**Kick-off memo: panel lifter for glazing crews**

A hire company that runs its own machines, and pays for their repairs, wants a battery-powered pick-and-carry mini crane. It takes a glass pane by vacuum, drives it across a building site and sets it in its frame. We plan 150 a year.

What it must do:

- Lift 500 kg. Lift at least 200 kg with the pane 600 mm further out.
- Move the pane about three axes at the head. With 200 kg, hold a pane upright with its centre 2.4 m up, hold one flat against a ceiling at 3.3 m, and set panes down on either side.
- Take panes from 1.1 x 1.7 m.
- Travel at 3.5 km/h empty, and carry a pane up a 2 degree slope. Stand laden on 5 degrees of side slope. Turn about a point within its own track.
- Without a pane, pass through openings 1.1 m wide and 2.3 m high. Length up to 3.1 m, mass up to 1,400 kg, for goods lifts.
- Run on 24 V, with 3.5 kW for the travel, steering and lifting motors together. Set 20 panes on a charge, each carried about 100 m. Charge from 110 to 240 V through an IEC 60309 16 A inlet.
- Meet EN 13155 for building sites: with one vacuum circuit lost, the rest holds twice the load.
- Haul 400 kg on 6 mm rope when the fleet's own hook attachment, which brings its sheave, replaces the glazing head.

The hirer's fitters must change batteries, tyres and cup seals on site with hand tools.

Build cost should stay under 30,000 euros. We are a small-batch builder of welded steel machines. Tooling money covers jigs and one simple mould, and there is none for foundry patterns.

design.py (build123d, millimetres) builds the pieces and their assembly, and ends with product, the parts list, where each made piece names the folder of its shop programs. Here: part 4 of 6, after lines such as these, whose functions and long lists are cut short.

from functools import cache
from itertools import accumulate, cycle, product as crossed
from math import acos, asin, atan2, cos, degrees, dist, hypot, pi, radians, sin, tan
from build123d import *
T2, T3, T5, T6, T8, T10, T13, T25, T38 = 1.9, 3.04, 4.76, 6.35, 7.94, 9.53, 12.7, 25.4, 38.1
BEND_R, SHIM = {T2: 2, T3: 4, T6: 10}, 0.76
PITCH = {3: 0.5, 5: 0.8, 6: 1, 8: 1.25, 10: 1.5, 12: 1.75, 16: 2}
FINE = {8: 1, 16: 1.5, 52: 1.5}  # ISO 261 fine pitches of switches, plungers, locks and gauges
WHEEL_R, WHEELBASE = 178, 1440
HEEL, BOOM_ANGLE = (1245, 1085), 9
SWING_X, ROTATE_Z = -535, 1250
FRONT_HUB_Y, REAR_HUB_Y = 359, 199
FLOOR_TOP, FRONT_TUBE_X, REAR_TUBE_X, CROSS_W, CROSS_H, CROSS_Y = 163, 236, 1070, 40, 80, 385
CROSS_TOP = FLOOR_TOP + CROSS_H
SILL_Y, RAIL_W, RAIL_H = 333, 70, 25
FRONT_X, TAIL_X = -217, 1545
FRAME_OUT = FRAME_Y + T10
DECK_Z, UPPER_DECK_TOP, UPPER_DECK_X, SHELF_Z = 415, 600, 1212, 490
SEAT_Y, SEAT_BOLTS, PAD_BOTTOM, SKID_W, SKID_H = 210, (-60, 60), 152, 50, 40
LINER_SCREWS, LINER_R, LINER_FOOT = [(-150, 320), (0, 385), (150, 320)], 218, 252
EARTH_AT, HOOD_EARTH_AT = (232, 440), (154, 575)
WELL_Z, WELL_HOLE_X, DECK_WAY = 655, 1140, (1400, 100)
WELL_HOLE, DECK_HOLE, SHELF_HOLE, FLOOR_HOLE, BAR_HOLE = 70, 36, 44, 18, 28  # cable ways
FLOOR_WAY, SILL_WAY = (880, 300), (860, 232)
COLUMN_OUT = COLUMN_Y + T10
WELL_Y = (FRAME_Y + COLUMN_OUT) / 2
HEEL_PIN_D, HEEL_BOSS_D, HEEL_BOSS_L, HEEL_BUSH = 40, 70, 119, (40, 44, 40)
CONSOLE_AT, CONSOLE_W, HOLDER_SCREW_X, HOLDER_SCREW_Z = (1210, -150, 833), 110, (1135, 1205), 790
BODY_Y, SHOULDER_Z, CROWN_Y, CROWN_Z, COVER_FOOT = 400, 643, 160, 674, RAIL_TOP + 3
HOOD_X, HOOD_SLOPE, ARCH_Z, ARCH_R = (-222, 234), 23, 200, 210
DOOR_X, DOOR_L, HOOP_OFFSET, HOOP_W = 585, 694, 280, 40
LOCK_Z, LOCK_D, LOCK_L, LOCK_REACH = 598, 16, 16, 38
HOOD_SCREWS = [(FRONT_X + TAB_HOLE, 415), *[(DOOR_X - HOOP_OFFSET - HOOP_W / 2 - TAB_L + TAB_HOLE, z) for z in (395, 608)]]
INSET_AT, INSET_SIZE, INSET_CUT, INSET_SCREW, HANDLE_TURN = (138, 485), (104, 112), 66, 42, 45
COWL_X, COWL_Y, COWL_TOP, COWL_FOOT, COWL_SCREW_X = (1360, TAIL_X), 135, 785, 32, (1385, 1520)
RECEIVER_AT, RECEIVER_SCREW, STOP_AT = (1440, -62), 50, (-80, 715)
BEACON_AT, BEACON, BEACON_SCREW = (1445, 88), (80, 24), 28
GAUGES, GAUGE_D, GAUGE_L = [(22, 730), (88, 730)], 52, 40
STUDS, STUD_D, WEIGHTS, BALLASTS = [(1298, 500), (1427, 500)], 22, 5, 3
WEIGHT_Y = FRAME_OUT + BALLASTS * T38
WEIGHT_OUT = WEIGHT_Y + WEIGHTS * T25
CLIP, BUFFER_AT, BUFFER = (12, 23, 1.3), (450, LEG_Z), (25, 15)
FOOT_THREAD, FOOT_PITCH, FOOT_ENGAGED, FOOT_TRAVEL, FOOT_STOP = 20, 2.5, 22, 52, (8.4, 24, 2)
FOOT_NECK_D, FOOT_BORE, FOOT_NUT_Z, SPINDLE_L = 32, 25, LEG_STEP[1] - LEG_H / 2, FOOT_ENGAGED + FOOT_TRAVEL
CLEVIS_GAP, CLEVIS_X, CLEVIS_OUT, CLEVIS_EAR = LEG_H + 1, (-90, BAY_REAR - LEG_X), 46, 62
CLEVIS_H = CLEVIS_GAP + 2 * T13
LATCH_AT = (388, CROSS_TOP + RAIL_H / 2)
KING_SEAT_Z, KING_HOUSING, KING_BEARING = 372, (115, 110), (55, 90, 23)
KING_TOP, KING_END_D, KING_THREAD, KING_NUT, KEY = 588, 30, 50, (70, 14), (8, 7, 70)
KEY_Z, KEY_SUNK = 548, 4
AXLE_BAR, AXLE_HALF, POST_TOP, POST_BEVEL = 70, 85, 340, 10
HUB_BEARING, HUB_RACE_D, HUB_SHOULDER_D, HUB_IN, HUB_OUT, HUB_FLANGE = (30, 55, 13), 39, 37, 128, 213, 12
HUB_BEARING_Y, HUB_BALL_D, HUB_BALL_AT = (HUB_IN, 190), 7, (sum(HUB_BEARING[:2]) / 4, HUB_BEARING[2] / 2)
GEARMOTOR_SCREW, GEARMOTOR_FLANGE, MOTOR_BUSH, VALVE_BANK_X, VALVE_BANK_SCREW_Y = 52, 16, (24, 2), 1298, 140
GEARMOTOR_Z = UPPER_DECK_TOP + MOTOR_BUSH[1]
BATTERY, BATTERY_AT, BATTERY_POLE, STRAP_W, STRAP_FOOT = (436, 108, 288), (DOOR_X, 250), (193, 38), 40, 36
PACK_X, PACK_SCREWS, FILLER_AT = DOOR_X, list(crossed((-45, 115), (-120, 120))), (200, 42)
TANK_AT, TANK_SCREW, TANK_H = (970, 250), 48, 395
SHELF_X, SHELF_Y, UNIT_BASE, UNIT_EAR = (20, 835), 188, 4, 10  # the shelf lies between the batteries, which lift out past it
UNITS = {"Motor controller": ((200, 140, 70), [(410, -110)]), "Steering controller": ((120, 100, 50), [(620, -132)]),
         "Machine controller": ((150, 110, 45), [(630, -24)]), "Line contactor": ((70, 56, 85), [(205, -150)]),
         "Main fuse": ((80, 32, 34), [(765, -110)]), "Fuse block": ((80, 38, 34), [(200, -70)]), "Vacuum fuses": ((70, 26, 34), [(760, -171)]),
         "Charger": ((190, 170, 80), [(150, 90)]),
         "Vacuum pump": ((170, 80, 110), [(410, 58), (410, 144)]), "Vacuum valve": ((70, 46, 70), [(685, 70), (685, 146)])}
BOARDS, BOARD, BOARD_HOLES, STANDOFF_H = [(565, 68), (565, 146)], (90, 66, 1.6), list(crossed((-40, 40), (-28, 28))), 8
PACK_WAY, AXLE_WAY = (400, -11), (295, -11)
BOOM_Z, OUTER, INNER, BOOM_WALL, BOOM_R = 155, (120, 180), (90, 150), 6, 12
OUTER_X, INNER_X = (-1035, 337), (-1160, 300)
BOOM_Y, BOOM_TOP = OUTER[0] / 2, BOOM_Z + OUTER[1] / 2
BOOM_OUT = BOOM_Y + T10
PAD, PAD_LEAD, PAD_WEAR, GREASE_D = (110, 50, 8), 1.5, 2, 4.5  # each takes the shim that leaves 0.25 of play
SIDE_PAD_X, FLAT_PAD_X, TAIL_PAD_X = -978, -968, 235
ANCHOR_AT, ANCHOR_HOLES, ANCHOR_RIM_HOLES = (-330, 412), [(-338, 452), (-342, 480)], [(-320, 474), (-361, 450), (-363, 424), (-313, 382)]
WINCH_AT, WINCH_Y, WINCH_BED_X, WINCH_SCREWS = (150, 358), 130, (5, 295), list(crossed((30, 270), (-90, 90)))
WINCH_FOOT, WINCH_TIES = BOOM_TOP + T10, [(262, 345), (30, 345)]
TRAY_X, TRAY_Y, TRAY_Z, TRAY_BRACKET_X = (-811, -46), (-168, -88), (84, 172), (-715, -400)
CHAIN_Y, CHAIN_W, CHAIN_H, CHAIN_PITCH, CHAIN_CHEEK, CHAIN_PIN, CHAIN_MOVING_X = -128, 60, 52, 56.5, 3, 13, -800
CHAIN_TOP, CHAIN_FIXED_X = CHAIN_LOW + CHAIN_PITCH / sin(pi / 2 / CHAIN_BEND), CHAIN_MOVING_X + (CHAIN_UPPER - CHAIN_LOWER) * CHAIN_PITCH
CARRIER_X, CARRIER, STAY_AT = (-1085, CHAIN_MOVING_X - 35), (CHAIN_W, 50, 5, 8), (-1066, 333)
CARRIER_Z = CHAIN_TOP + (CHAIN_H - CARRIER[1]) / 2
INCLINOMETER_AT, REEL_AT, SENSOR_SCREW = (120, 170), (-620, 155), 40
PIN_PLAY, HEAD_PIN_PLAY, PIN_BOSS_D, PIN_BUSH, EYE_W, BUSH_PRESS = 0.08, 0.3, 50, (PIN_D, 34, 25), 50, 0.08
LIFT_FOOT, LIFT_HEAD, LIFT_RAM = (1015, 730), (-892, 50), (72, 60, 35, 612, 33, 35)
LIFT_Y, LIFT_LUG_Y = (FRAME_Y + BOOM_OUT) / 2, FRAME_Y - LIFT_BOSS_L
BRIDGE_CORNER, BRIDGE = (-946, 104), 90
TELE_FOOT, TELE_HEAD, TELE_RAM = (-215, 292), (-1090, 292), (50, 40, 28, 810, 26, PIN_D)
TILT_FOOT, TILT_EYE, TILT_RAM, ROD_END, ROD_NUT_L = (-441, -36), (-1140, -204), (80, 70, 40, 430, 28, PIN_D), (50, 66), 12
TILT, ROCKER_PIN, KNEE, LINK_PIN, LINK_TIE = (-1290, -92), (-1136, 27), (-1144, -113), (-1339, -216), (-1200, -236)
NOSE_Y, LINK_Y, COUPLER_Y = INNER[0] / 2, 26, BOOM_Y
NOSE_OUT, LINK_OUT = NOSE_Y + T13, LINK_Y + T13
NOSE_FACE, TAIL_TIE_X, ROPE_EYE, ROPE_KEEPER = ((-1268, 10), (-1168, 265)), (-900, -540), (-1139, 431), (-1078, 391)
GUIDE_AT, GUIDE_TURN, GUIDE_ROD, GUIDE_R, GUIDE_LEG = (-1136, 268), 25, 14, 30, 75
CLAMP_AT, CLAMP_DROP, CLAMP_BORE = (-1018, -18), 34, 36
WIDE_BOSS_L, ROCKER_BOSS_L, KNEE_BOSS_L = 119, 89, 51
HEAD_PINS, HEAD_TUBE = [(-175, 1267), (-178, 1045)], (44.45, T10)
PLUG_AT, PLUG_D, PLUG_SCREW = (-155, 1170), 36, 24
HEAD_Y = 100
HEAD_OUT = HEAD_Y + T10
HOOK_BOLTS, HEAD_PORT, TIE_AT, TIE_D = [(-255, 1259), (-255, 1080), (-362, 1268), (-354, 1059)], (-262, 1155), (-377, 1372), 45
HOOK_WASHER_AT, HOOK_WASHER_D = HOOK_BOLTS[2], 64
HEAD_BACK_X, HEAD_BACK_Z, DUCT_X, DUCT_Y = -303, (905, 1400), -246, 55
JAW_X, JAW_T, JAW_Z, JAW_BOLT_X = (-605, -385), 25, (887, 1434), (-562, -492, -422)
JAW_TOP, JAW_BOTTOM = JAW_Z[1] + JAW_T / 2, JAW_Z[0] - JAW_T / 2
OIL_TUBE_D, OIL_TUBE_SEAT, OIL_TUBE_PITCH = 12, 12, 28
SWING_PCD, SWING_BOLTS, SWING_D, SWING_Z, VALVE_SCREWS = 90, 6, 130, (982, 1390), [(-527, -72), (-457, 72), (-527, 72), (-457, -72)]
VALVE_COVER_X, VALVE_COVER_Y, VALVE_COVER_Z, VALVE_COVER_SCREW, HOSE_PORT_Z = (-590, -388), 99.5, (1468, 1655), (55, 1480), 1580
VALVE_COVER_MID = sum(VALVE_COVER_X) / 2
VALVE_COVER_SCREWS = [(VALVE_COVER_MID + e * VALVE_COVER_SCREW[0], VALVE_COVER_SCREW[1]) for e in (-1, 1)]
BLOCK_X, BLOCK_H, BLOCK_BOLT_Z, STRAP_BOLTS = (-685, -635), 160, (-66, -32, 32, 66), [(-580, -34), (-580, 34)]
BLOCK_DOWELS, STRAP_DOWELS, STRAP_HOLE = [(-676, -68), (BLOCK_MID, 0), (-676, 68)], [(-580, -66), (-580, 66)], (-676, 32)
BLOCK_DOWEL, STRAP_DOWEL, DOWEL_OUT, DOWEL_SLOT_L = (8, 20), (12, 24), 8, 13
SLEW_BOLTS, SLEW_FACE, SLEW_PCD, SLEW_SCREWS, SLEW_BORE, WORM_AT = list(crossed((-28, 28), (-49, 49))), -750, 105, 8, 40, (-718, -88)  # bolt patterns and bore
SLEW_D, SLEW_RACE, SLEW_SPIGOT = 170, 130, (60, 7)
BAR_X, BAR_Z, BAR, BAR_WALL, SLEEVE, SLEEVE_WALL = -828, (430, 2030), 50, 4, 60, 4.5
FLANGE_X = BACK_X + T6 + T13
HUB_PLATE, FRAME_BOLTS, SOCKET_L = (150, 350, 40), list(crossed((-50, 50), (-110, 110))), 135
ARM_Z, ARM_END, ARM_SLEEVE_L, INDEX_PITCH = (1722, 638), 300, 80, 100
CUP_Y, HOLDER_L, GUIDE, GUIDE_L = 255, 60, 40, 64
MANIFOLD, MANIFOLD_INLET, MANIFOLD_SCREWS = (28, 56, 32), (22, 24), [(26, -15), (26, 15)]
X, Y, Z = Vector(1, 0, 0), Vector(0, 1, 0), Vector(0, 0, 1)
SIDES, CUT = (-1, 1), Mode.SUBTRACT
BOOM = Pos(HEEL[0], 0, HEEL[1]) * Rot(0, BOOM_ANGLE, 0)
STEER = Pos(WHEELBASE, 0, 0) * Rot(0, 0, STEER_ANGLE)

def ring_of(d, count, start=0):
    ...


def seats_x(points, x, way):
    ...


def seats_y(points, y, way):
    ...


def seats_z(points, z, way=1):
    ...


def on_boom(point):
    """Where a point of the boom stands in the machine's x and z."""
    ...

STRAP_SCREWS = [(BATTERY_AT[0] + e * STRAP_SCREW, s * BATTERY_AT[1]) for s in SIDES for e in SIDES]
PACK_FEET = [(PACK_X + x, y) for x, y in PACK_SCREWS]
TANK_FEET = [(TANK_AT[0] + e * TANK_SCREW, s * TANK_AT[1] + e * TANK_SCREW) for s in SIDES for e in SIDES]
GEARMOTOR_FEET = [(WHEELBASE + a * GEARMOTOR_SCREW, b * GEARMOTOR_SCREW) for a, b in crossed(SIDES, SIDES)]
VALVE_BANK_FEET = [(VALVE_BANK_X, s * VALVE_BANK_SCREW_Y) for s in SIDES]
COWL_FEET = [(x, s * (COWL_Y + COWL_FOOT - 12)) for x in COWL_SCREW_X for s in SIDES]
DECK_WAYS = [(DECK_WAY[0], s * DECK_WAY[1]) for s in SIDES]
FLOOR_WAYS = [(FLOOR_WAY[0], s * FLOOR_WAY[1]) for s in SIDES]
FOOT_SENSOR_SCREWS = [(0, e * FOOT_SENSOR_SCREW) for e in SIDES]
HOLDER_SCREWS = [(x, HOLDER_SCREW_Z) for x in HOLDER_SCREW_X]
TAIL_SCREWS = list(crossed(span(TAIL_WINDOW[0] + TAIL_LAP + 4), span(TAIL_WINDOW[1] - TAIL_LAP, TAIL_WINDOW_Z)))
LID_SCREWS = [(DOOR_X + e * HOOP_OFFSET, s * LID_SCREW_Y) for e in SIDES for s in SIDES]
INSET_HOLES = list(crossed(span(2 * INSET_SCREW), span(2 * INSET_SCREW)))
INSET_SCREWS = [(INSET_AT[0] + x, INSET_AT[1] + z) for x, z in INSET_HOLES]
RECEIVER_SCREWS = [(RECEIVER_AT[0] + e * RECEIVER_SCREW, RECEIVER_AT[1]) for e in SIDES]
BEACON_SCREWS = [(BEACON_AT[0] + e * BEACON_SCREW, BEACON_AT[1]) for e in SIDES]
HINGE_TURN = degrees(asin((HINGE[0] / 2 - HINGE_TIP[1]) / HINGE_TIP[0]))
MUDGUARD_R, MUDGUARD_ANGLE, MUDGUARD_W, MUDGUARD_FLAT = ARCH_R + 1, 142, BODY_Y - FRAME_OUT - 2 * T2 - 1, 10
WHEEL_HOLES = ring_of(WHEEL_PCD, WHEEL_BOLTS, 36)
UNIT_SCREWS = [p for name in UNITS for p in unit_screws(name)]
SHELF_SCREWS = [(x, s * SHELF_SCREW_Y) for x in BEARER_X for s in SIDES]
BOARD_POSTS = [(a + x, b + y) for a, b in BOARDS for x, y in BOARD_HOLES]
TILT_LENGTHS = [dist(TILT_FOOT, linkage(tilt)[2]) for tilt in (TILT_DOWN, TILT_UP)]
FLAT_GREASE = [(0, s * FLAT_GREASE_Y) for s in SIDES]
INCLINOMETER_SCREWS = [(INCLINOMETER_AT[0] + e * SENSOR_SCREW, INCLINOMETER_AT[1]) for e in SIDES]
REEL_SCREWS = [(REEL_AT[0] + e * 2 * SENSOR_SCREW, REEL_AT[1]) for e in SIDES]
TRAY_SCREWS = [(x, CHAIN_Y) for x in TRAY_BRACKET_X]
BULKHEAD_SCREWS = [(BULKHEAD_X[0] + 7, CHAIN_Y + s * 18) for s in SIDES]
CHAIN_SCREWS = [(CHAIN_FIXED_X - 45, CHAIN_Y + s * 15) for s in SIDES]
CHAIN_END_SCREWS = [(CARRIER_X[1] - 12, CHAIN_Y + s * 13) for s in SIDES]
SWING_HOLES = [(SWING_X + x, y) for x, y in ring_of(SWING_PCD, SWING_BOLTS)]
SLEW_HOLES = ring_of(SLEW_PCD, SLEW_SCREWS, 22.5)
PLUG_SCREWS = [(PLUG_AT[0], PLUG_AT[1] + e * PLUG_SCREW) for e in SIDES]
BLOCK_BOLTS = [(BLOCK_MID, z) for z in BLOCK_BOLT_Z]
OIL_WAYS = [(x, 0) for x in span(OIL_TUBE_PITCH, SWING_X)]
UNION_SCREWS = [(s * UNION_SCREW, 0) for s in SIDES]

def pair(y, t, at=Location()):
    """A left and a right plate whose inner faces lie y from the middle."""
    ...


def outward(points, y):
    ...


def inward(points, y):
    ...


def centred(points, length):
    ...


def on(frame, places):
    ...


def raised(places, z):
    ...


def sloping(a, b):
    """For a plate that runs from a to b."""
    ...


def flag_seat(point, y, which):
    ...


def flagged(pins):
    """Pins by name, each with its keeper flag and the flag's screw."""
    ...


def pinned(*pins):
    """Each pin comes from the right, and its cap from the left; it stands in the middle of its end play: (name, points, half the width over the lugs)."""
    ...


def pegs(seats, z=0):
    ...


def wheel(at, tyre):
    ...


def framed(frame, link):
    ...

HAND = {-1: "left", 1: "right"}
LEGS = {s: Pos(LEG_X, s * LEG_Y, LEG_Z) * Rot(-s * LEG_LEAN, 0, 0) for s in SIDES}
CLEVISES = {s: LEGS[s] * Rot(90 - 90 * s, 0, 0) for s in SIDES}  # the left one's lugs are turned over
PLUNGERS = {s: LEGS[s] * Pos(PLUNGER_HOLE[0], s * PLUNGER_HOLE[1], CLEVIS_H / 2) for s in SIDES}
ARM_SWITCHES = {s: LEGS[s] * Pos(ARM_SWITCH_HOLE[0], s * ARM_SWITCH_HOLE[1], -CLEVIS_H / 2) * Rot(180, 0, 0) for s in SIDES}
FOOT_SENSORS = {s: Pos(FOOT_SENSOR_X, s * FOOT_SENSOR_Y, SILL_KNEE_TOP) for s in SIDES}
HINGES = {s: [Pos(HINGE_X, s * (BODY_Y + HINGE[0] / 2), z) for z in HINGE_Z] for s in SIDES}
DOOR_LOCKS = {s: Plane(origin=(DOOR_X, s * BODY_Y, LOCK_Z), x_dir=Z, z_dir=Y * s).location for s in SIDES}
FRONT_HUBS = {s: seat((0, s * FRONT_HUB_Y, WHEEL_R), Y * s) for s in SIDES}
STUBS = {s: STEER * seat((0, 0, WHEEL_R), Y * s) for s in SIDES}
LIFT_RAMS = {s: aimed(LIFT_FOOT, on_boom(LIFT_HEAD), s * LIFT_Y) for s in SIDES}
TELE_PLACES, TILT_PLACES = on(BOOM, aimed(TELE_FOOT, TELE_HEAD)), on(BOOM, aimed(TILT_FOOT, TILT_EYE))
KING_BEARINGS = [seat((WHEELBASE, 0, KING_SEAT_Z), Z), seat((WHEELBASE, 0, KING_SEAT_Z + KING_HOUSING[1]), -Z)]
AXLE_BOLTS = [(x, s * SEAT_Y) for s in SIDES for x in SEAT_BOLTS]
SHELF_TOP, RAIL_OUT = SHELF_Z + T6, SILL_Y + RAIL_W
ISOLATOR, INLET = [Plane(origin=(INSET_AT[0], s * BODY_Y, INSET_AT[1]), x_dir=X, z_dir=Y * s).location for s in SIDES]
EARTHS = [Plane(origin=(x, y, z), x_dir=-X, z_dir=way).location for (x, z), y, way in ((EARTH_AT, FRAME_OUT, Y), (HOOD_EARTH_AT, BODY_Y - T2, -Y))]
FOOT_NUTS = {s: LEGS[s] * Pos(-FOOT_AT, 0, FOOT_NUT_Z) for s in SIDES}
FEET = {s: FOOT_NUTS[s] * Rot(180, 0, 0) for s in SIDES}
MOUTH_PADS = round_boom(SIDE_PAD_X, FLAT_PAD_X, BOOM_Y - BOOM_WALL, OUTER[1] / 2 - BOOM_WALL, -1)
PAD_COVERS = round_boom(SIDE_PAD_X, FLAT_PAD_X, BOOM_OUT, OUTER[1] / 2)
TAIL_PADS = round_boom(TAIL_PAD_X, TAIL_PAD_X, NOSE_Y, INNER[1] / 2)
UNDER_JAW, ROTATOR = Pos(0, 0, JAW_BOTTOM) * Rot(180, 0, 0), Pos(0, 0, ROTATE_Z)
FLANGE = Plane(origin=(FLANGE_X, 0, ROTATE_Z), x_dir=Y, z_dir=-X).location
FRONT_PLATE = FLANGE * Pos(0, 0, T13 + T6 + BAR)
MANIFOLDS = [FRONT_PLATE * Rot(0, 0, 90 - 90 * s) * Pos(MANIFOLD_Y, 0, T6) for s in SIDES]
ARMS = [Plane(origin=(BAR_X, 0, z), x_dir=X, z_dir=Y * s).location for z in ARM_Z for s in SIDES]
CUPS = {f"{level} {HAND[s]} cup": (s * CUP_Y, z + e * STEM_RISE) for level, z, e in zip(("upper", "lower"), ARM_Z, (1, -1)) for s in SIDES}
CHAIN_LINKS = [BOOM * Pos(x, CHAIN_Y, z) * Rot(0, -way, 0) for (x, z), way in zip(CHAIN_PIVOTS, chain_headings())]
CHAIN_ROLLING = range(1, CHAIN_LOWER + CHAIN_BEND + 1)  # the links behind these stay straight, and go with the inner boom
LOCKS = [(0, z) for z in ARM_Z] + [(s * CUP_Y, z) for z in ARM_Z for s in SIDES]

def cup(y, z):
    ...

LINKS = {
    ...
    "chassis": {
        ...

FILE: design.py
        "Clevis top": [CLEVISES[s] * Pos(0, 0, s * (CLEVIS_GAP + T13) / 2) for s in SIDES],
        "Clevis bottom": [CLEVISES[s] * Pos(0, 0, -s * (CLEVIS_GAP + T13) / 2) for s in SIDES],
        "Clevis stop": [LEGS[s] * Pos(CLEVIS_X[1] - T13 / 2, 0) * Rot(0, 0, 90 - 90 * s) for s in SIDES],
        "Sill grommet": outward([SILL_WAY], SILL_Y - T6),
        "Floor grommet": [Pos(*p, FLOOR_TOP - T8) for p in FLOOR_WAYS],
        "Well grommet": [Pos(WELL_HOLE_X, s * WELL_Y, WELL_Z) for s in SIDES],
        "Deck grommet": [Pos(*p, UPPER_DECK_TOP - T8) for p in DECK_WAYS],
        "Heel bush": inward([HEEL], HEEL_BOSS_L / 2),
        "Kingpin cup": KING_BEARINGS,
        "Transaxle": [Pos(0, 0, WHEEL_R)],
        "Skid bar": [Pos(0, s * SEAT_Y, PAD_BOTTOM - SKID_H / 2) for s in SIDES],
        "Axle bolt": seats_z(AXLE_BOLTS, PAD_BOTTOM - 4, -1),
        "Axle nut": seats_z(AXLE_BOLTS, CROSS_TOP),
        "Arch liner": pair(FRAME_OUT, T2),
        "Mudguard": pair(FRAME_OUT + T2, MUDGUARD_W, Pos(0, 0, ARCH_Z)),
        "Liner screw": outward(LINER_SCREWS, FRAME_OUT + T2),
        "Earth lug": EARTHS,  # on faces that are masked from the paint
        "Earth screw": raised(EARTHS[:1], 1),
        "Earth bolt": seats_y([HOOD_EARTH_AT], BODY_Y, 1),
        "Earth nut": raised(EARTHS[1:], 1),
        "Stabiliser pin": raised(LEGS.values(), -CLEVIS_H / 2),
        "Pin washer": raised(LEGS.values(), CLEVIS_H / 2),
        "Pin clip": raised(LEGS.values(), CLEVIS_H / 2 + 3.22),
        "Index plunger": list(PLUNGERS.values()),
        "Stabiliser switch": list(ARM_SWITCHES.values()),
        "Foot sensor": list(FOOT_SENSORS.values()),
        "Foot sensor screw": [at * Pos(*p, UNIT_BASE) for at in FOOT_SENSORS.values() for p in FOOT_SENSOR_SCREWS],
        "Arm buffer": outward([BUFFER_AT], SILL_Y),
        "Latch washer": outward([LATCH_AT], RAIL_OUT + T5),
        "Latch screw": outward([LATCH_AT], RAIL_OUT + T5 + 0.5),
        "Latch nut": inward([LATCH_AT], SILL_Y - T6),
        "Steering gearmotor": [Pos(WHEELBASE, 0, GEARMOTOR_Z)],
        "Gearmotor bush": seats_z(GEARMOTOR_FEET, GEARMOTOR_Z),
        "Gearmotor screw": seats_z(GEARMOTOR_FEET, GEARMOTOR_Z + GEARMOTOR_FLANGE),
        "Tail cover": [Pos(TAIL_X, 0, 0)],
        "Tail screw": seats_x(TAIL_SCREWS, TAIL_X + T2, 1),
        "Battery": [Pos(BATTERY_AT[0], s * BATTERY_AT[1], FLOOR_TOP) for s in SIDES],
        "Battery strap": [Pos(BATTERY_AT[0], s * BATTERY_AT[1], FLOOR_TOP) for s in SIDES],
        "Power pack": [Pos(PACK_X, 0, FLOOR_TOP)],

        "Vacuum tank": [Pos(TANK_AT[0], s * TANK_AT[1], FLOOR_TOP) for s in SIDES],
        "Floor screw": seats_z(STRAP_SCREWS, FLOOR_TOP + T3) + seats_z(PACK_FEET, FLOOR_TOP + UNIT_BASE),
        "Tank screw": seats_z(TANK_FEET, FLOOR_TOP - T8, -1),
        "Equipment shelf": [Pos(0, 0, SHELF_Z)],
        "Shelf grommet": [Pos(*p, SHELF_Z) for p in (PACK_WAY, AXLE_WAY)],
        "Shelf screw": seats_z(SHELF_SCREWS, SHELF_TOP),
        **{name: [Pos(*p, SHELF_TOP) for p in places] for name, (_, places) in UNITS.items()},
        "Unit screw": seats_z(UNIT_SCREWS, SHELF_TOP + UNIT_BASE),
        "Board standoff": seats_z(BOARD_POSTS, SHELF_TOP),
        "Vacuum board": [Pos(*p, SHELF_TOP + STANDOFF_H) for p in BOARDS],
        "Board screw": seats_z(BOARD_POSTS, SHELF_TOP + STANDOFF_H + BOARD[2]),
        "Valve bank": [Pos(VALVE_BANK_X, 0, UPPER_DECK_TOP)],
        "Valve bank screw": seats_z(VALVE_BANK_FEET, UPPER_DECK_TOP + 8),
        "Ballast slab": [Pos(0, s * (FRAME_OUT + (k + (s > 0)) * T38), 0) for s in SIDES for k in range(BALLASTS)],
        "Counterweight": [Pos(0, s * (WEIGHT_Y + (k + (s > 0)) * T25), 0) for s in SIDES for k in range(WEIGHTS)],
        "Weight washer": outward(STUDS, WEIGHT_OUT),
        "Weight nut": outward(STUDS, WEIGHT_OUT + 3),
        **flagged({"Lift foot pin": [flag_seat(LIFT_FOOT, s * FRAME_OUT, "foot") for s in SIDES]}),
        "Steering cowl": [Location()],
        "Cowl front": [Pos(COWL_X[0] + 2, 0, 0)],
        "Cowl screw": seats_z(COWL_FEET, UPPER_DECK_TOP + T2),
        "Radio receiver": [Pos(*RECEIVER_AT, COWL_TOP)],
        "Alarm sounder": [Pos(*BEACON_AT, COWL_TOP)],
        "Receiver screw": seats_z(RECEIVER_SCREWS + BEACON_SCREWS, COWL_TOP - T2, -1),
        "Vacuum gauge": [Plane(origin=(COWL_X[1], *p), x_dir=Z, z_dir=X).location for p in GAUGES],
        "Gauge ring": seats_x(GAUGES, COWL_X[1] - T2, -1),
        "Stop button": seats_x([STOP_AT], COWL_X[1], 1),
        "Stop button nut": seats_x([STOP_AT], COWL_X[1] - T2, -1),
        "Console holder": [Location()],
        "Holder screw": seats_y(HOLDER_SCREWS, -COLUMN_OUT - T3, -1),
        "Radio console": [Pos(*CONSOLE_AT)],
        "Console guard": [Pos(*CONSOLE_AT)],
        "Top lid": [Location()],
        "Front hood": [Location()],
        "Hinge pin": [at * Rot(0, 0, 180 + s * HINGE_TURN) for s in SIDES for at in HINGES[s]],
        "Charging inlet": [INLET],
        "Isolator": [ISOLATOR],
        "Inset screw": inward(INSET_SCREWS, BODY_Y - T2),
        "Cover screw": seats_z(LID_SCREWS, CROWN_Z) + outward(HOOD_SCREWS, BODY_Y),
    },
    **{f"{HAND[s]} door": {"Side door": [Pos(DOOR_X, 0, 0) * Rot(0, 0, 90 + 90 * s)],
                           "Hinge socket": [at * Pos(0, 0, 0.2) * Rot(0, 0, -s * HINGE_TURN) for at in HINGES[s]],
                           "Door lock": [DOOR_LOCKS[s]], "Lock ring": [DOOR_LOCKS[s] * Pos(0, 0, -T2) * Rot(180, 0, 0)]} for s in SIDES},
    **{f"{HAND[s]} lock": {"Lock cam": [DOOR_LOCKS[s]]} for s in SIDES},
    "isolator": {"Isolator handle": [ISOLATOR * Rot(0, 0, HANDLE_TURN)]},
    **{f"front {HAND[s]} wheel": {"Drive hub": [FRONT_HUBS[s]], **wheel(FRONT_HUBS[s], "Lugged tyre")} for s in SIDES},
    "steering": {
        "Axle beam": [STEER * Pos(0, 0, WHEEL_R)],
        "Steering post": [STEER * Pos(0, 0, WHEEL_R + AXLE_BAR / 2)],
        "Stub axle": list(STUBS.values()),
        "Kingpin": [STEER],
        "Kingpin seal": [STEER * Pos(0, 0, KING_SEAT_Z - 12)],
        "Kingpin cone": KING_BEARINGS,
        "Kingpin nut": [STEER * Pos(0, 0, KING_SEAT_Z + KING_HOUSING[1])],
        "Kingpin key": [STEER * Pos(KING_END_D / 2 - KEY_SUNK, 0, KEY_Z)],
        "Steering output": [STEER * Pos(0, 0, GEARMOTOR_Z)],
        "Hub bearing inner": [at * Pos(0, 0, y) for at in STUBS.values() for y in HUB_BEARING_Y],
        "Hub spacer": raised(STUBS.values(), HUB_IN + HUB_BEARING[2]),
        "Stub washer": raised(STUBS.values(), HUB_BEARING_Y[1] + HUB_BEARING[2]),
        "Stub screw": raised(STUBS.values(), HUB_BEARING_Y[1] + HUB_BEARING[2] + 4),
    },
    **{f"rear {HAND[s]} wheel": {"Rear hub": raised([STUBS[s]], REAR_HUB_Y), "Hub bearing outer": [STUBS[s] * Pos(0, 0, y) for y in HUB_BEARING_Y],
                                 "Hub cap": raised([STUBS[s]], HUB_OUT), **wheel(STUBS[s] * Pos(0, 0, REAR_HUB_Y), "Turf tyre")} for s in SIDES},
    **{f"{HAND[s]} stabiliser": {"Stabiliser arm": [LEGS[s]], "Pivot boss": [LEGS[s]], "Foot nut": [FOOT_NUTS[s]]} for s in SIDES},
    **{f"{HAND[s]} index": {"Index pin": [PLUNGERS[s]]} for s in SIDES},
    **{f"{HAND[s]} foot": {"Stabiliser foot": [FEET[s]], "Foot stop": raised([FOOT_NUTS[s]], SPINDLE_L),
                           "Foot stop screw": raised([FOOT_NUTS[s]], SPINDLE_L + FOOT_STOP[2])} for s in SIDES},
    **{f"{HAND[s]} latch": {"Stabiliser latch": [at]} for s, at in zip(SIDES, pair(RAIL_OUT, T5, Pos(LATCH_AT[0], 0, LATCH_AT[1])))},
    "boom": {**framed(BOOM, {
        "Outer boom": [Location()],
        "Heel cheek": pair(BOOM_Y, T10),
        "Heel cap": [Pos(OUTER_X[1], 0, BOOM_Z)],
        "Mouth collar": pair(BOOM_Y, T10),
        "Pad cover": PAD_COVERS[:2],
        "Flat pad cover": PAD_COVERS[2:],
        "Lift boss": outward([LIFT_HEAD], BOOM_OUT),
        "Lift bridge": pair(BOOM_OUT, LIFT_LUG_Y - BOOM_OUT, Pos(BRIDGE_CORNER[0], 0, BRIDGE_CORNER[1])),
        "Lift lug": pair(LIFT_LUG_Y, T10),
        "Ram bracket": pair(BOOM_Y, T10)[:1],
        "Anchor bracket": pair(BOOM_Y, T10)[1:],
        "Bracket spacer": inward([TELE_FOOT], BOOM_Y),
        "Winch bed": [Pos(0, 0, BOOM_TOP)],
        "Tray bracket": [Pos(x, 0, TRAY_Z[0] - T6) for x in TRAY_BRACKET_X],
        "Pad shim": MOUTH_PADS[:2],
        "Wear pad": raised(MOUTH_PADS[:2], SHIM),
        "Flat pad shim": MOUTH_PADS[2:],
        "Mouth flat pad": raised(MOUTH_PADS[2:], SHIM),
        "Side pad screw": pegs(PAD_COVERS[:2], T13),
        "Flat pad screw": pegs(PAD_COVERS[2:], T13),
        "Grease nipple": raised(PAD_COVERS[:2], T13) + [at * Pos(*p, T13) for at in PAD_COVERS[2:] for p in FLAT_GREASE],
        **pinned(("Wide pin", [TELE_FOOT], BOOM_OUT)),
        **flagged({"Heel pin": [flag_seat((0, 0), -BOOM_OUT, "heel")], "Lift head pin": [flag_seat(LIFT_HEAD, s * (LIFT_LUG_Y + T10), "head") for s in SIDES]}),
        "Chain tray": [Location()],
        "Tray screw": seats_z(TRAY_SCREWS, TRAY_Z[0] + T3),
        "Chain foot": [Location()],
        "Tray bulkhead": [Location()],
        "Chain screw": seats_z(CHAIN_SCREWS + BULKHEAD_SCREWS, TRAY_Z[0], -1),
        "Winch frame": [Location()],
        "Winch motor": seats_y([WINCH_AT], -WINCH_Y - 35, -1),
        "Winch valve": [Pos(WINCH_AT[0], -WINCH_Y - 128, WINCH_AT[1] + 44)],
        "Winch bolt": seats_z(WINCH_SCREWS, BOOM_TOP, -1),
        "Rope socket": [Pos(ANCHOR_AT[0], BOOM_Y, ANCHOR_AT[1])],
        "Socket bolt": seats_y([ANCHOR_AT], BOOM_Y - 16, -1),
        "Socket nut": seats_y([ANCHOR_AT], BOOM_OUT, 1),
        "Inclinometer": [Plane(origin=(INCLINOMETER_AT[0], BOOM_OUT, INCLINOMETER_AT[1]), x_dir=X, z_dir=Y).location],
        "Length reel": [Plane(origin=(REEL_AT[0], BOOM_Y, REEL_AT[1]), x_dir=X, z_dir=Y).location],
        "Sensor screw": seats_y(INCLINOMETER_SCREWS, BOOM_OUT + UNIT_BASE, 1) + seats_y(REEL_SCREWS, BOOM_Y + UNIT_BASE, 1),
    }), "Telescope barrel": TELE_PLACES[:1], "Chain link": CHAIN_LINKS[:1]},
    **{f"chain {k}": {"Chain link": [CHAIN_LINKS[k]]} for k in CHAIN_ROLLING},
    "winch drum": {"Winch drum": on(BOOM, seats_y([WINCH_AT], 0, 1))},
    **{f"{HAND[s]} lift barrel": {"Lift barrel": LIFT_RAMS[s][:1]} for s in SIDES},
    **{f"{HAND[s]} lift rod": {"Lift rod": LIFT_RAMS[s][1:]} for s in SIDES},
    "inner boom": {**framed(BOOM, {
        "Inner boom": [Location()],
        "Nose plate": pair(NOSE_Y, T13),
        "Nose face": [sloping(*NOSE_FACE)],
        "Tail tie": [Pos(0, 0, TILT_FOOT[1] + 30)],
        "Wide boss": centred([TILT], WIDE_BOSS_L),
        "Nose spacer": inward([TILT_FOOT, TELE_HEAD], NOSE_Y),
        "Rope keeper": centred([ROPE_KEEPER], 2 * NOSE_OUT + 8),
        "Hose guide": [Pos(GUIDE_AT[0], -NOSE_OUT, GUIDE_AT[1]) * Rot(0, GUIDE_TURN, 0)],
        "Carrier stay": [Pos(STAY_AT[0], -NOSE_OUT, STAY_AT[1])],
        "Chain carrier": [Location()],
        "Carrier grommet": [Pos(x, CHAIN_Y, CARRIER_Z) * Rot(0, 0, turn) for x, turn in zip(CARRIER_X, (0, 180))],
        "Pin bush": inward([TILT], WIDE_BOSS_L / 2),
        "Tail cheek": pair(NOSE_Y, T6, Pos(TAIL_PAD_X, 0, BOOM_Z)),
        "Pad shim": TAIL_PADS[:2],
        "Tail pad": raised(TAIL_PADS[:2], SHIM),
        "Flat pad shim": TAIL_PADS[2:],
        "Tail flat pad": raised(TAIL_PADS[2:], SHIM),
        "Tail pad screw": pegs(TAIL_PADS, SHIM + PAD[2] - PAD_WEAR),
        "Hose clamp": [Plane(origin=(CLAMP_AT[0], -NOSE_OUT, CLAMP_AT[1]), x_dir=X, z_dir=-Y).location],
        "Clamp screw": seats_y([CLAMP_AT], -NOSE_OUT - 2, -1),
        **pinned(("Nose pin", [TELE_HEAD, ROCKER_PIN, TILT_FOOT], NOSE_OUT)),
        "Chain end": [Location()],
        "Chain end screw": seats_z(CHAIN_END_SCREWS, CHAIN_TOP + CHAIN_H / 2 + 4),
    }), "Telescope rod": TELE_PLACES[1:], "Chain link": CHAIN_LINKS[CHAIN_ROLLING.stop:]},
    "rocker": framed(BOOM, {
        "Rocker": [Pos(0, T13 / 2, 0)],
        "Rocker boss": centred([ROCKER_PIN], ROCKER_BOSS_L),
        "Knee boss": centred([KNEE], KNEE_BOSS_L),
        "Pin bush": inward([ROCKER_PIN], ROCKER_BOSS_L / 2) + inward([KNEE], KNEE_BOSS_L / 2),
    }),
    "link": framed(BOOM, {
        "Curved link": pair(LINK_Y, T13),
        "Wide boss": centred([LINK_PIN], WIDE_BOSS_L),
        "Link tie": centred([LINK_TIE], 2 * LINK_OUT + 4),
        "Pin bush": inward([LINK_PIN], WIDE_BOSS_L / 2),
        **pinned(("Link pin", [KNEE, TILT_EYE], LINK_OUT)),
    }),
    "tilt barrel": {"Tilt barrel": TILT_PLACES[:1]},
    "tilt rod": {"Tilt rod": TILT_PLACES[1:], "Tilt rod end": TILT_PLACES[1:], "Tilt rod nut": raised(TILT_PLACES[1:], -TILT_RAM[4] - ROD_END[1] - ROD_NUT_L)},
    "head": {
        "Coupler side": pair(COUPLER_Y, T10),
        "Coupler tube": centred(HEAD_PINS, 2 * HEAD_OUT - 1),
        "Head coupling": [Plane(origin=(PLUG_AT[0], -BOOM_OUT, PLUG_AT[1]), x_dir=X, z_dir=-Y).location],
        "Coupling screw": seats_y(PLUG_SCREWS, -COUPLER_Y, 1),
        **pinned(("Wide pin", [on_boom(TILT), on_boom(LINK_PIN)], BOOM_OUT), ("Head pin", HEAD_PINS, HEAD_OUT + T13)),
        "Hook plate": pair(HEAD_OUT, T13),
        "Hook washer": outward([HOOK_WASHER_AT], HEAD_OUT + T13),
        "Hook bolt": [at for p in HOOK_BOLTS for at in outward([p], HEAD_OUT + T13 + (T5 if p == HOOK_WASHER_AT else 0))],
        "Hook nut": inward(HOOK_BOLTS, HEAD_Y),
        "Head side": pair(HEAD_Y, T10),
        "Head back": [Pos(HEAD_BACK_X - T5, 0, 0)],
        "Hose duct": [Location()],
        "Head tie": centred([TIE_AT], 2 * HEAD_OUT + 6),
        "Swing jaw": [Pos(0, 0, JAW_Z[0]) * Rot(180, 0, 0), Pos(0, 0, JAW_Z[1])],
        "Jaw bolt": outward(list(crossed(JAW_BOLT_X, JAW_Z)), HEAD_OUT),
        "Swing shaft": [Pos(SWING_X, 0, 0)],
        "Swing sensor": [Pos(SWING_X, 0, 0)],
        "Oil tube": seats_z(OIL_WAYS, JAW_BOTTOM - OIL_TUBE_SEAT + 0.05),
        "Swing screw": seats_z(SWING_HOLES, JAW_BOTTOM, -1) + seats_z(SWING_HOLES, JAW_TOP),
        "Swing valve": [UNDER_JAW],
        "Head valves": [Pos(0, 0, JAW_TOP)],
        "Valve screw": on(UNDER_JAW, seats_z(VALVE_SCREWS[2:], 20)) + seats_z(VALVE_SCREWS[:2], JAW_TOP + 20),
        "Valve cover": [Pos(VALVE_COVER_MID, 0, 0) * Rot(0, 0, turn) for turn in (0, 180)],
        "Valve cover top": [Pos(0, 0, VALVE_COVER_Z[1] - T2)],
        "Valve cover screw": outward(VALVE_COVER_SCREWS, VALVE_COVER_Y),
    },
    "swing": {"Swing housing": [Pos(SWING_X, 0, 0)], **framed(ROTATOR, {
        "Rotator strap": pair(SWING_D / 2, T10),
        "Block bolt": outward(BLOCK_BOLTS, SWING_D / 2 + T10),
        "Strap bolt": outward(STRAP_BOLTS, SWING_D / 2 + T10),
        "Block dowel": outward(BLOCK_DOWELS, SWING_D / 2 + DOWEL_OUT - BLOCK_DOWEL[1]),
        "Strap dowel": outward(STRAP_DOWELS, SWING_D / 2 + DOWEL_OUT - STRAP_DOWEL[1]),
        "Rotator block": [Location()],
        "Slew housing": [Location()],
        "Slew encoder": [Location()],
        "Slew screw": seats_x(SLEW_BOLTS, BLOCK_X[1], 1),
        "Union stator": [Location()],
        "Union screw": seats_x(UNION_SCREWS, BLOCK_X[1] + UNIT_BASE, 1),
    })},
    "cup frame": {
        "Slew ring": [FLANGE * Pos(0, 0, FLANGE_X - SLEW_FACE)],
        "Union rotor": [ROTATOR],
        "Rotor flange": [FLANGE],
        "Union driver": raised([FLANGE], SLEW_SPIGOT[1]),
        "Flange screw": [FLANGE * Pos(*p, T13) for p in SLEW_HOLES],
        "Frame back plate": raised([FLANGE], T13),
        "Frame bolt": [FLANGE * Pos(*p, T13 + T6) for p in FRAME_BOLTS],
        "Hose sleeve": raised([FLANGE], T13),
        "Frame bar": [Pos(BAR_X, 0, 0)],
        "Arm socket": [p for e in SIDES for p in outward([(BAR_X, ROTATE_Z + e * BAR / 2)], BAR / 2)],
        "Frame front plate": [FRONT_PLATE],
        "Vacuum manifold": MANIFOLDS,
        "Manifold screw": [at * Pos(*p, UNIT_BASE) for at in MANIFOLDS for p in MANIFOLD_SCREWS],
        "Arm sleeve": [Pos(BAR_X, 0, z) for z in ARM_Z],
        "Cross arm": ARMS,
        "Cup holder": raised(ARMS, CUP_Y),
        "Stem guide": [Pos(BAR_X, *p) for p in CUPS.values()],
        "Lock bolt": seats_x(LOCKS, BAR_X + SLEEVE / 2, 1),
        "Lock nut": seats_x(LOCKS, BAR_X - SLEEVE / 2 - 0.5, -1),  # each bolt is an index pin: its nut stops short of the sleeve
    },
    **{name: cup(*p) for name, p in CUPS.items()},
}

COPIES = {}
for link_name, link_pieces in LINKS.items():
    for piece_name, piece_places in link_pieces.items():
        for piece_place in piece_places:
            COPIES.setdefault(piece_name, []).append((link_name, piece_place))


def placed(piece, name):
    return [place * piece for _, place in COPIES[name]]


def named(name, link=None):
    """The names of a piece's copies; with link, of those on links whose name holds it."""
    return [f"{name}-{k + 1}" for k, (where, _) in enumerate(COPIES[name]) if link is None or link == where or link not in LINKS and link in where]


def place_of(copy):
    name, _, number = copy.rpartition("-")
    return COPIES[name][int(number) - 1][1]


# ---------------------------------------------------------------- materials, finishes and bought parts

S355, S235, DC01, CRMO = "structural steel S355", "mild steel S235", "steel DC01", "alloy steel 42CrMo4"
WHITE, BLACK, ZINC, GALVANISED = "white paint", "black paint", "zinc steel", "galvanised steel"


def made(material, finish, *names):
    return {name: {"folder": name.lower().replace(" ", "_"), "material": material, "finish": finish} for name in names}


def bought(what, finish, kilos, material="steel", threads=()):
    return {"bought": what, "finish": finish, "material": material, "grams": round(kilos * 1000), **({"threads": list(threads)} if threads else {})}


def threads(d, depth, seats, male=False, pitch=None):
    return [{"male": male, "d": d, "pitch": pitch or PITCH[d], "from": tuple(s.position), "to": tuple((s * Pos(0, 0, -depth)).position)} for s in seats]


# Screws in the tapped holes of structure, pins and drives are set with medium thread-locker; the hexagon nuts are self-locking
SCREWS = {
    "Axle bolt": "ISO4762 M12x120", "Wheel bolt": "ISO4017 M12x16", "Stub screw": "ISO4017 M10x20", "Liner screw": "ISO7380 M6x10",
    "Earth screw": "ISO4017 M6x10", "Earth bolt": "ISO7380 M6x12", "Latch screw": "ISO4762 M6x90", "Gearmotor screw": "ISO4762 M8x25",
    "Tail screw": "ISO7380 M6x8", "Floor screw": "ISO4762 M8x12", "Shelf screw": "ISO4762 M6x16", "Unit screw": "ISO4762 M5x10",
    "Board screw": "ISO7045 M3x6", "Valve bank screw": "ISO4762 M8x16", "Flag screw": "ISO7380 M8x16", "Cowl screw": "ISO7380 M6x10",
    "Receiver screw": "ISO7380 M5x10", "Holder screw": "ISO4762 M8x12", "Inset screw": "ISO7380 M5x8", "Cover screw": "ISO7380 M6x8",
    "Side pad screw": "ISO4017 M10x35", "Flat pad screw": "ISO4017 M10x25", "Tail pad screw": "ISO10642 M6x12", "Cap screw": "ISO10642 M6x16",
    "Tray screw": "ISO7380 M6x10", "Chain screw": "ISO7380 M6x12", "Chain end screw": "ISO7380 M5x10", "Clamp screw": "ISO4017 M6x12",
    "Winch bolt": "ISO4017 M12x25", "Socket bolt": "ISO4017 M16x50", "Sensor screw": "ISO4762 M6x10", "Hook bolt": "ISO4017 M12x45",
    "Jaw bolt": "ISO4017 M12x30", "Swing screw": "ISO10642 M12x45", "Valve screw": "ISO4762 M8x35", "Valve cover screw": "ISO7380 M6x10",
    "Block bolt": "ISO4017 M12x30", "Strap bolt": "ISO4017 M16x30", "Slew screw": "ISO4762 M12x70", "Union screw": "ISO4762 M5x12",
    "Flange screw": "ISO10642 M10x30", "Frame bolt": "ISO4017 M12x20", "Manifold screw": "ISO4762 M6x10", "Lock bolt": "ISO4017 M10x75",
    "Seal screw": "ISO4762 M6x20", "Stem screw": "ISO10642 M12x30", "Tank screw": "ISO4017 M8x20", "Coupling screw": "ISO4762 M5x16",
    "Foot stop screw": "ISO7380 M8x16", "Foot sensor screw": "ISO4762 M6x12",
}
STANDARD = {**SCREWS, "Axle nut": "ISO7040 M12", "Weight nut": "ISO7040 M16", "Stem nut": "ISO7040 M16", "Lock nut": "ISO7040 M10",
            "Hook nut": "ISO7040 M12", "Socket nut": "ISO7040 M16", "Latch nut": "ISO7040 M6", "Earth nut": "ISO7040 M6",
            "Block dowel": "ISO2338 {}x{}".format(*BLOCK_DOWEL), "Strap dowel": "ISO2338 {}x{}".format(*STRAP_DOWEL),
            "Stem O-ring": "ORING 15x2.5", "Pin clip": f"DIN6799 {CLIP[0]}", "Weight washer": "ISO7089 M16",
            "Stem washer": "ISO7089 M16", "Latch washer": "DIN137 M6"}

TRANSAXLE = "drive motor 24 V 1.2 kW on a differential transaxle 60:1, with encoder and a two-stage spring brake: 140 Nm a wheel at once, 320 after 2 s"
GEARMOTOR = "steering motor 24 V 250 W with planetary gearbox 700:1, hollow shaft 30, brake and angle encoder"
LIFT_CYLINDER = "hydraulic cylinder 60/35 x 483, 230 bar, with counterbalance valve and pressure transducer"
TELE_CYLINDER = "hydraulic cylinder 40/28 x 700, 230 bar, with double holding valve"
TILT_CYLINDER = f"hydraulic cylinder {TILT_RAM[1]}/{TILT_RAM[2]} x {TILT_LENGTHS[1] - TILT_LENGTHS[0]:.0f}, 230 bar, with double holding valve"
SWING_ACTUATOR = "helical hydraulic rotary actuator 180 deg, 3.2 kNm at 210 bar, with bearings, end stops and angle sensor"
SLEW_DRIVE = "enclosed worm slewing drive 5 inch, 62:1, tilting moment 3 kNm, with four-point bearing, orbital motor and angle encoder"
WINCH = "hydraulic planetary winch 5 kN, with orbital motor, spring brake and 20 m of 6 mm rope"
CHAIN, CONSOLE, STOP = "energy chain 52 x 60, R109", "radio console with two joysticks, stop button and a magnet foot of 150 N", "emergency stop button 22 mm, two channels"
TAPER, BALL_BEARING, MAIN_SWITCH = "taper roller bearing 32011", "sealed ball bearing 6006", "battery isolator switch 24 V 250 A, flush"
UNION = "rotary union for vacuum, two passages, with drive flats and push-in ports for 8 mm tube"
PLUNGER = "spring index plunger M16 x 1.5, pin 10, with rest position and a position sensor 24 V"
DOOR_HINGE, CAM_LOCK, GAUGE = "weld-on lift-off hinge 12 x 70", "quarter-turn cam lock 16", "panel vacuum gauge 52, 0 to -100 kPa"

PIECES = {
    **made(S355, WHITE, "Floor", "Cross tube", "Frame side", "Sill side", "Sill rail", "Front plate", "Bumper", "Axle seat", "Column side", "Column front",
           "Hose lug", "Column back", "Heel boss",
           "Column boss", "Lift boss", "Well plate", "Rear wall", "Steering deck", "Kingpin housing", "Tail plate", "Upper deck", "Weight stud",
           "Shelf bearer", "Hood tab",
           "Clevis top", "Clevis bottom", "Clevis stop", "Stabiliser arm", "Pivot boss", "Foot nut", "Keeper flag", "Outer boom", "Heel cheek", "Heel cap", "Mouth collar",
           "Pad cover", "Lift bridge",
           "Lift lug", "Ram bracket", "Anchor bracket", "Bracket spacer", "Winch bed", "Tray bracket", "Inner boom", "Nose plate", "Nose face", "Tail tie", "Wide boss",
           "Nose spacer", "Rope keeper", "Rocker", "Rocker boss", "Knee boss", "Curved link", "Link tie", "Coupler side", "Coupler tube", "Hook plate",
           "Head side", "Head back",
           "Head tie", "Swing jaw", "Rotator strap", "Rotator block"),
    **made(S235, WHITE, "Cover hoop", "Rear closure", "Hose guide"),
    **made(DC01, WHITE, "Rear panel left", "Rear panel right", "Side door", "Top lid", "Front hood", "Hose duct"),
    **made(DC01, BLACK, "Arch liner", "Mudguard", "Tail cover", "Steering cowl", "Console holder", "Chain tray", "Valve cover", "Cowl front", "Valve cover top"),
    **made(S355, BLACK, "Skid bar", "Axle beam", "Steering post", "Stub axle", "Kingpin", "Stabiliser latch", "Carrier stay", "Chain carrier", "Cup holder",
           "Stem guide"),
    **made(S235, "#33373a paint", "Ballast slab"),
    **made(S235, GALVANISED, "Counterweight"),
    **made(S355, GALVANISED, "Frame back plate", "Frame front plate", "Frame bar", "Arm socket", "Arm sleeve", "Cross arm"),
    **made(S355, ZINC, "Rotor flange", "Seal ring", "Hub spacer", "Stub washer", "Pin cap"),
    **made(DC01, ZINC, "Battery strap"),
    **made("aluminium 6061-T6", "aluminium", "Equipment shelf"),
    **made(CRMO, ZINC, "Wide pin", "Nose pin", "Link pin", "Head pin", "Heel pin", "Lift foot pin", "Lift head pin", "Cup stem", "Stabiliser pin"),
    **made("steel C45", "#b4561c paint", "Rear hub"),
    **made("acetal (POM)", "black plastic", "Wear pad", "Tail pad", "Hose sleeve"),
    **made("aluminium 6061-T6", "#2b2b2d paint", "Cup plate"),
    **made("rubber EPDM", "#4a4a4c rubber", "Cup seal"),
    **made("stainless steel 304", "stainless steel", "Cup spring", "Pad shim"),
    **made("FR4", "green", "Vacuum board"),
    **made(S355, WHITE, "Rear cross tube", "Sill knee", "Flat pad cover", "Tail cheek", "Hook washer"),
    **made("acetal (POM)", "black plastic", "Mouth flat pad", "Tail flat pad"),
    **made("stainless steel 304", "stainless steel", "Flat pad shim"),
    **made(DC01, ZINC, "Union driver"),
    **{name: {"bought": what} for name, what in STANDARD.items()},
    "Wheel rim": bought("steel rim 8 inch, 5 x 112", "#b9bcc0 paint", 3),
    "Lugged tyre": bought("foam-filled lugged tyre 14 x 5-8, 900 kg at 6 km/h", "black rubber", 9, "rubber"),
    "Turf tyre": bought("foam-filled turf tyre 14 x 5-8, 450 kg at 6 km/h", "black rubber", 8, "rubber"),
    **{f"{where} grommet": bought(f"cable grommet for a {hole} mm hole", "black rubber", 0.01, "rubber EPDM")
       for where, hole in (("Well", WELL_HOLE), ("Deck", DECK_HOLE), ("Shelf", SHELF_HOLE), ("Floor", FLOOR_HOLE), ("Sill", FLOOR_HOLE))},
    "Carrier grommet": bought("cable grommet for a 60 x 50 tube", "black rubber", 0.01, "rubber EPDM"),
    **{name: bought("wrapped PTFE bush ISO 3547, {} x {} x {}".format(*sizes), "bronze", kilos)
       for name, sizes, kilos in (("Heel bush", HEEL_BUSH, 0.08), ("Pin bush", PIN_BUSH, 0.04))},
    "Hub cap": bought("pressed hub cap 55 +0.13/+0.23", ZINC, 0.025),
    "Hub bearing inner": bought(BALL_BEARING, "steel", 0.06),
    "Hub bearing outer": bought(BALL_BEARING, "steel", 0.06),
    "Stabiliser foot": bought(f"swivel levelling foot 60 with hand wheel 100, M{FOOT_THREAD} x {SPINDLE_L} with a tapped end, 25 kN", ZINC, 0.95,
                              threads=threads(FOOT_THREAD, SPINDLE_L, [Location()], True, FOOT_PITCH) + threads(8, 20, seats_z([(0, 0)], -SPINDLE_L, -1))),
    "Foot stop": bought("large washer ISO 7093 M8", ZINC, 0.006),
    "Pin washer": bought("large washer ISO 7093 M16", ZINC, 0.04),
    "Foot sensor": bought("bolt-on strain sensor 24 V, 4 to 20 mA", "stainless steel", 0.06),
    "Index plunger": bought(PLUNGER, ZINC, 0.04, threads=threads(16, 12, [Location()], True, FINE[16])),
    "Index pin": bought(PLUNGER, "stainless steel", 0.08),
    "Stabiliser switch": bought("inductive proximity switch M8 x 1, 24 V, IP68", "stainless steel", 0.008, threads=threads(8, T13, [Location()], True, FINE[8])),
    "Hinge pin": bought(DOOR_HINGE, WHITE, 0.04),
    "Hinge socket": bought(DOOR_HINGE, WHITE, 0.03),

    "Door lock": bought(CAM_LOCK, WHITE, 0.02, "zinc", threads(LOCK_D, LOCK_L, [Location()], True, FINE[LOCK_D])),
    "Lock ring": bought(CAM_LOCK, ZINC, 0.005, threads=threads(LOCK_D, 5, seats_z([(0, 0)], 5), pitch=FINE[LOCK_D])),
    "Lock cam": bought(CAM_LOCK, ZINC, 0.03),
    "Grease nipple": bought("flush grease nipple DIN 3405, M6", ZINC, 0.003, threads=threads(6, 6, [Location()], True)),
    "Hose clamp": bought("rubber-lined pipe clip 36", "black rubber", 0.03),
    "Gearmotor bush": bought("rubber bush 24 x 18 with steel sleeve", "black rubber", 0.02, "rubber NR"),
    "Arm buffer": bought("rubber buffer 25 x 17 with M6 stud", "black rubber", 0.01, "rubber NR", threads(6, 6, [Location()], True)),
    "Board standoff": bought("hexagon spacer M3 x 8, male and female", "brass", 0.002, "brass",
                             threads(3, 6, [Location()], True) + threads(3, 6, seats_z([(0, 0)], STANDOFF_H))),
    "Earth lug": bought("ring terminal M6 with teeth", "steel", 0.003, "copper"),
    "Transaxle": bought(TRANSAXLE, BLACK, 38),
    "Drive hub": bought(TRANSAXLE, BLACK, 3, threads=threads(12, 14, seats_z(WHEEL_HOLES, 0))),
    "Kingpin cone": bought(TAPER, "steel", 0.35),
    "Kingpin cup": bought(TAPER, "steel", 0.21),
    "Kingpin nut": bought("self-locking shaft nut M50 x 1.5", "steel", 0.19, threads=threads(KING_THREAD, KING_NUT[1], seats_z([(0, 0)], KING_NUT[1]), pitch=1.5)),
    "Kingpin seal": bought("V-ring seal 70", "black rubber", 0.02, "rubber NBR"),
    "Kingpin key": bought("parallel key DIN 6885 8 x 7 x 70", "steel", 0.03),
    "Steering gearmotor": bought(GEARMOTOR, BLACK, 7),
    "Steering output": bought(GEARMOTOR, "steel", 1),
    "Battery": bought("AGM battery 12 V 120 Ah, front terminals M8", "dark grey plastic", 38, "ABS"),
    "Power pack": bought("hydraulic power pack 24 V 2 kW, 4 l/min, 230 bar, 12 l tank", "dark grey paint", 26),
    "Vacuum tank": bought("vacuum reserve tank 3 l, with non-return valve", "aluminium", 1.2, "aluminium",
                          threads(8, 12, seats_z([(e * TANK_SCREW, e * TANK_SCREW) for e in SIDES], 12))),
    "Motor controller": bought("motor controller 24 V 250 A, CAN, with brake output", "black plastic", 1.8, "PA6"),
    "Steering controller": bought("motor controller 24 V 60 A, CAN, with brake output", "black plastic", 0.6, "PA6"),
    "Machine controller": bought("machine controller with load limiter and inclinometer 24 V, CAN", "grey plastic", 0.6, "PA6"),
    "Line contactor": bought("line contactor 24 V 250 A", "black plastic", 0.7, "PA6"),
    "Main fuse": bought("fuse 250 A in its holder", "black plastic", 0.1, "PA6"),
    "Vacuum fuses": bought("fuse holder with two fuses of 7.5 A", "black plastic", 0.06, "PA6"),
    "Fuse block": bought("fuse holder with three fuses, 10 A, 30 A and 30 A", "black plastic", 0.1, "PA6"),
    "Charger": bought("battery charger 110-240 V to 24 V 25 A, with drive-inhibit contact", "aluminium", 2.5, "aluminium"),
    "Vacuum pump": bought("diaphragm vacuum pump 24 V 50 W, 30 l/min", "aluminium", 1.8, "aluminium"),
    "Vacuum valve": bought("release valve 24 V, bistable, with position contact, filter and a vacuum switch with two levels", "aluminium", 0.4, "aluminium"),
    "Alarm sounder": bought("sounder with flashing light 24 V 2 W, two monitored inputs and a back-up cell, IP65", "black plastic", 0.15, "ABS",
                            threads(5, 10, seats_z([(e * BEACON_SCREW, 0) for e in SIDES], 0, -1))),
    "Vacuum gauge": bought(GAUGE, "stainless steel", 0.1, threads=threads(GAUGE_D, 20, [Location()], True, FINE[GAUGE_D])),
    "Gauge ring": bought(GAUGE, "black plastic", 0.01, "PA6", threads(GAUGE_D, 8, seats_z([(0, 0)], 8), pitch=FINE[GAUGE_D])),
    "Valve bank": bought("proportional valve bank, six sections, 24 V", BLACK, 11),
    "Radio receiver": bought("radio receiver 24 V, CAN", "black plastic", 0.5, "PA6", threads(5, 12, seats_z([(e * RECEIVER_SCREW, 0) for e in SIDES], 0, -1))),
    "Radio console": bought(CONSOLE, "black plastic", 1.4, "PA6"),
    "Console guard": bought(CONSOLE, "#b4561c plastic", 0.1, "TPE"),
    "Stop button": bought(STOP, "#b4561c plastic", 0.06, "PA6", threads(22, 20, [Location()], True, 1.5)),
    "Stop button nut": bought(STOP, "black plastic", 0.005, "PA6", threads(22, 7, seats_z([(0, 0)], 7), pitch=1.5)),
    "Charging inlet": bought("mains inlet IEC 60309 16 A with flap and flap switch", "black plastic", 0.2, "PA6", threads(5, 8, seats_z(INSET_HOLES, 0, -1))),
    "Isolator": bought(MAIN_SWITCH, "black plastic", 0.4, "PA6", threads(5, 8, seats_z(INSET_HOLES, 0, -1))),
    "Isolator handle": bought(MAIN_SWITCH, "black plastic", 0.03, "PA6"),
    "Lift barrel": bought(LIFT_CYLINDER, BLACK, 9.5),
    "Lift rod": bought(LIFT_CYLINDER, "chrome", 6),
    "Telescope barrel": bought(TELE_CYLINDER, BLACK, 6.5),
    "Telescope rod": bought(TELE_CYLINDER, "chrome", 4.6),
    "Tilt barrel": bought(TILT_CYLINDER, BLACK, 8),
    "Tilt rod": bought(TILT_CYLINDER, "chrome", 6, threads=threads(TILT_RAM[2], ROD_END[1] + ROD_NUT_L, [Pos(0, 0, -TILT_RAM[4])], True, 2)),
    "Tilt rod nut": bought(TILT_CYLINDER, ZINC, 0.06, threads=threads(TILT_RAM[2], ROD_NUT_L, seats_z([(0, 0)], ROD_NUT_L), pitch=2)),
    "Tilt rod end": bought(TILT_CYLINDER, BLACK, 0.44, threads=threads(TILT_RAM[2], ROD_END[1], [Pos(0, 0, -TILT_RAM[4])], pitch=2)),
    "Chain link": bought(CHAIN, "#1c1c1e plastic", 0.07, "PA6"),
    "Chain foot": bought(CHAIN, "#1c1c1e plastic", 0.05, "PA6", threads(6, 10, seats_z(CHAIN_SCREWS, TRAY_Z[0] + T3, -1))),
    "Tray bulkhead": bought("bulkhead block for oil, vacuum and CAN", BLACK, 0.4, "aluminium", threads(6, 10, seats_z(BULKHEAD_SCREWS, TRAY_Z[0] + T3, -1))),
    "Chain end": bought(CHAIN, "#1c1c1e plastic", 0.03, "PA6"),
    "Winch frame": bought(WINCH, "#3d4048 paint", 14, threads=threads(12, 16, seats_z(WINCH_SCREWS, WINCH_FOOT, -1))),
    "Winch drum": bought(WINCH, "steel", 12),
    "Winch motor": bought(WINCH, "#1565c8 paint", 4.5),
    "Winch valve": bought(WINCH, "aluminium", 0.6, "aluminium"),
    "Rope socket": bought("thimble socket for 6 mm rope", ZINC, 0.4),
    "Inclinometer": bought("inclinometer 24 V, CAN", "black plastic", 0.15, "PA6"),
    "Length reel": bought("draw-wire length sensor 1.5 m, CAN", "black plastic", 0.6, "PA6"),
    "Head coupling": bought("multi-coupling for oil, vacuum and CAN", BLACK, 0.6, "aluminium", threads(5, 10, seats_z([(0, e * PLUG_SCREW) for e in SIDES], 0, -1))),
    "Swing shaft": bought(SWING_ACTUATOR, BLACK, 12,
                          threads=threads(12, 24, seats_z(ring_of(SWING_PCD, SWING_BOLTS), JAW_Z[0] + JAW_T / 2, -1) + seats_z(ring_of(SWING_PCD, SWING_BOLTS),
                                  JAW_Z[1] - JAW_T / 2))),
    "Swing housing": bought(SWING_ACTUATOR, WHITE, 16, threads=threads(16, 24, outward([(x - SWING_X, ROTATE_Z + z) for x, z in STRAP_BOLTS], SWING_D / 2))),
    "Swing sensor": bought(SWING_ACTUATOR, "black plastic", 0.05, "PA6"),
    "Swing valve": bought("dual counterbalance valve block", BLACK, 3.5, "aluminium"),
    "Oil tube": bought("oil transfer tube 12 x 49 with two O-rings, 250 bar", "steel", 0.03),
    "Head valves": bought("valve manifold 24 V, two sections, with CAN module and inclinometer", "dark grey paint", 6, "aluminium",
                          threads(6, 12, outward([(x, z - JAW_TOP) for x, z in VALVE_COVER_SCREWS], VALVE_COVER_Y - T2))),
    "Slew housing": bought(SLEW_DRIVE, BLACK, 11, threads=threads(12, 24, seats_x(SLEW_BOLTS, BLOCK_X[0], 1))),
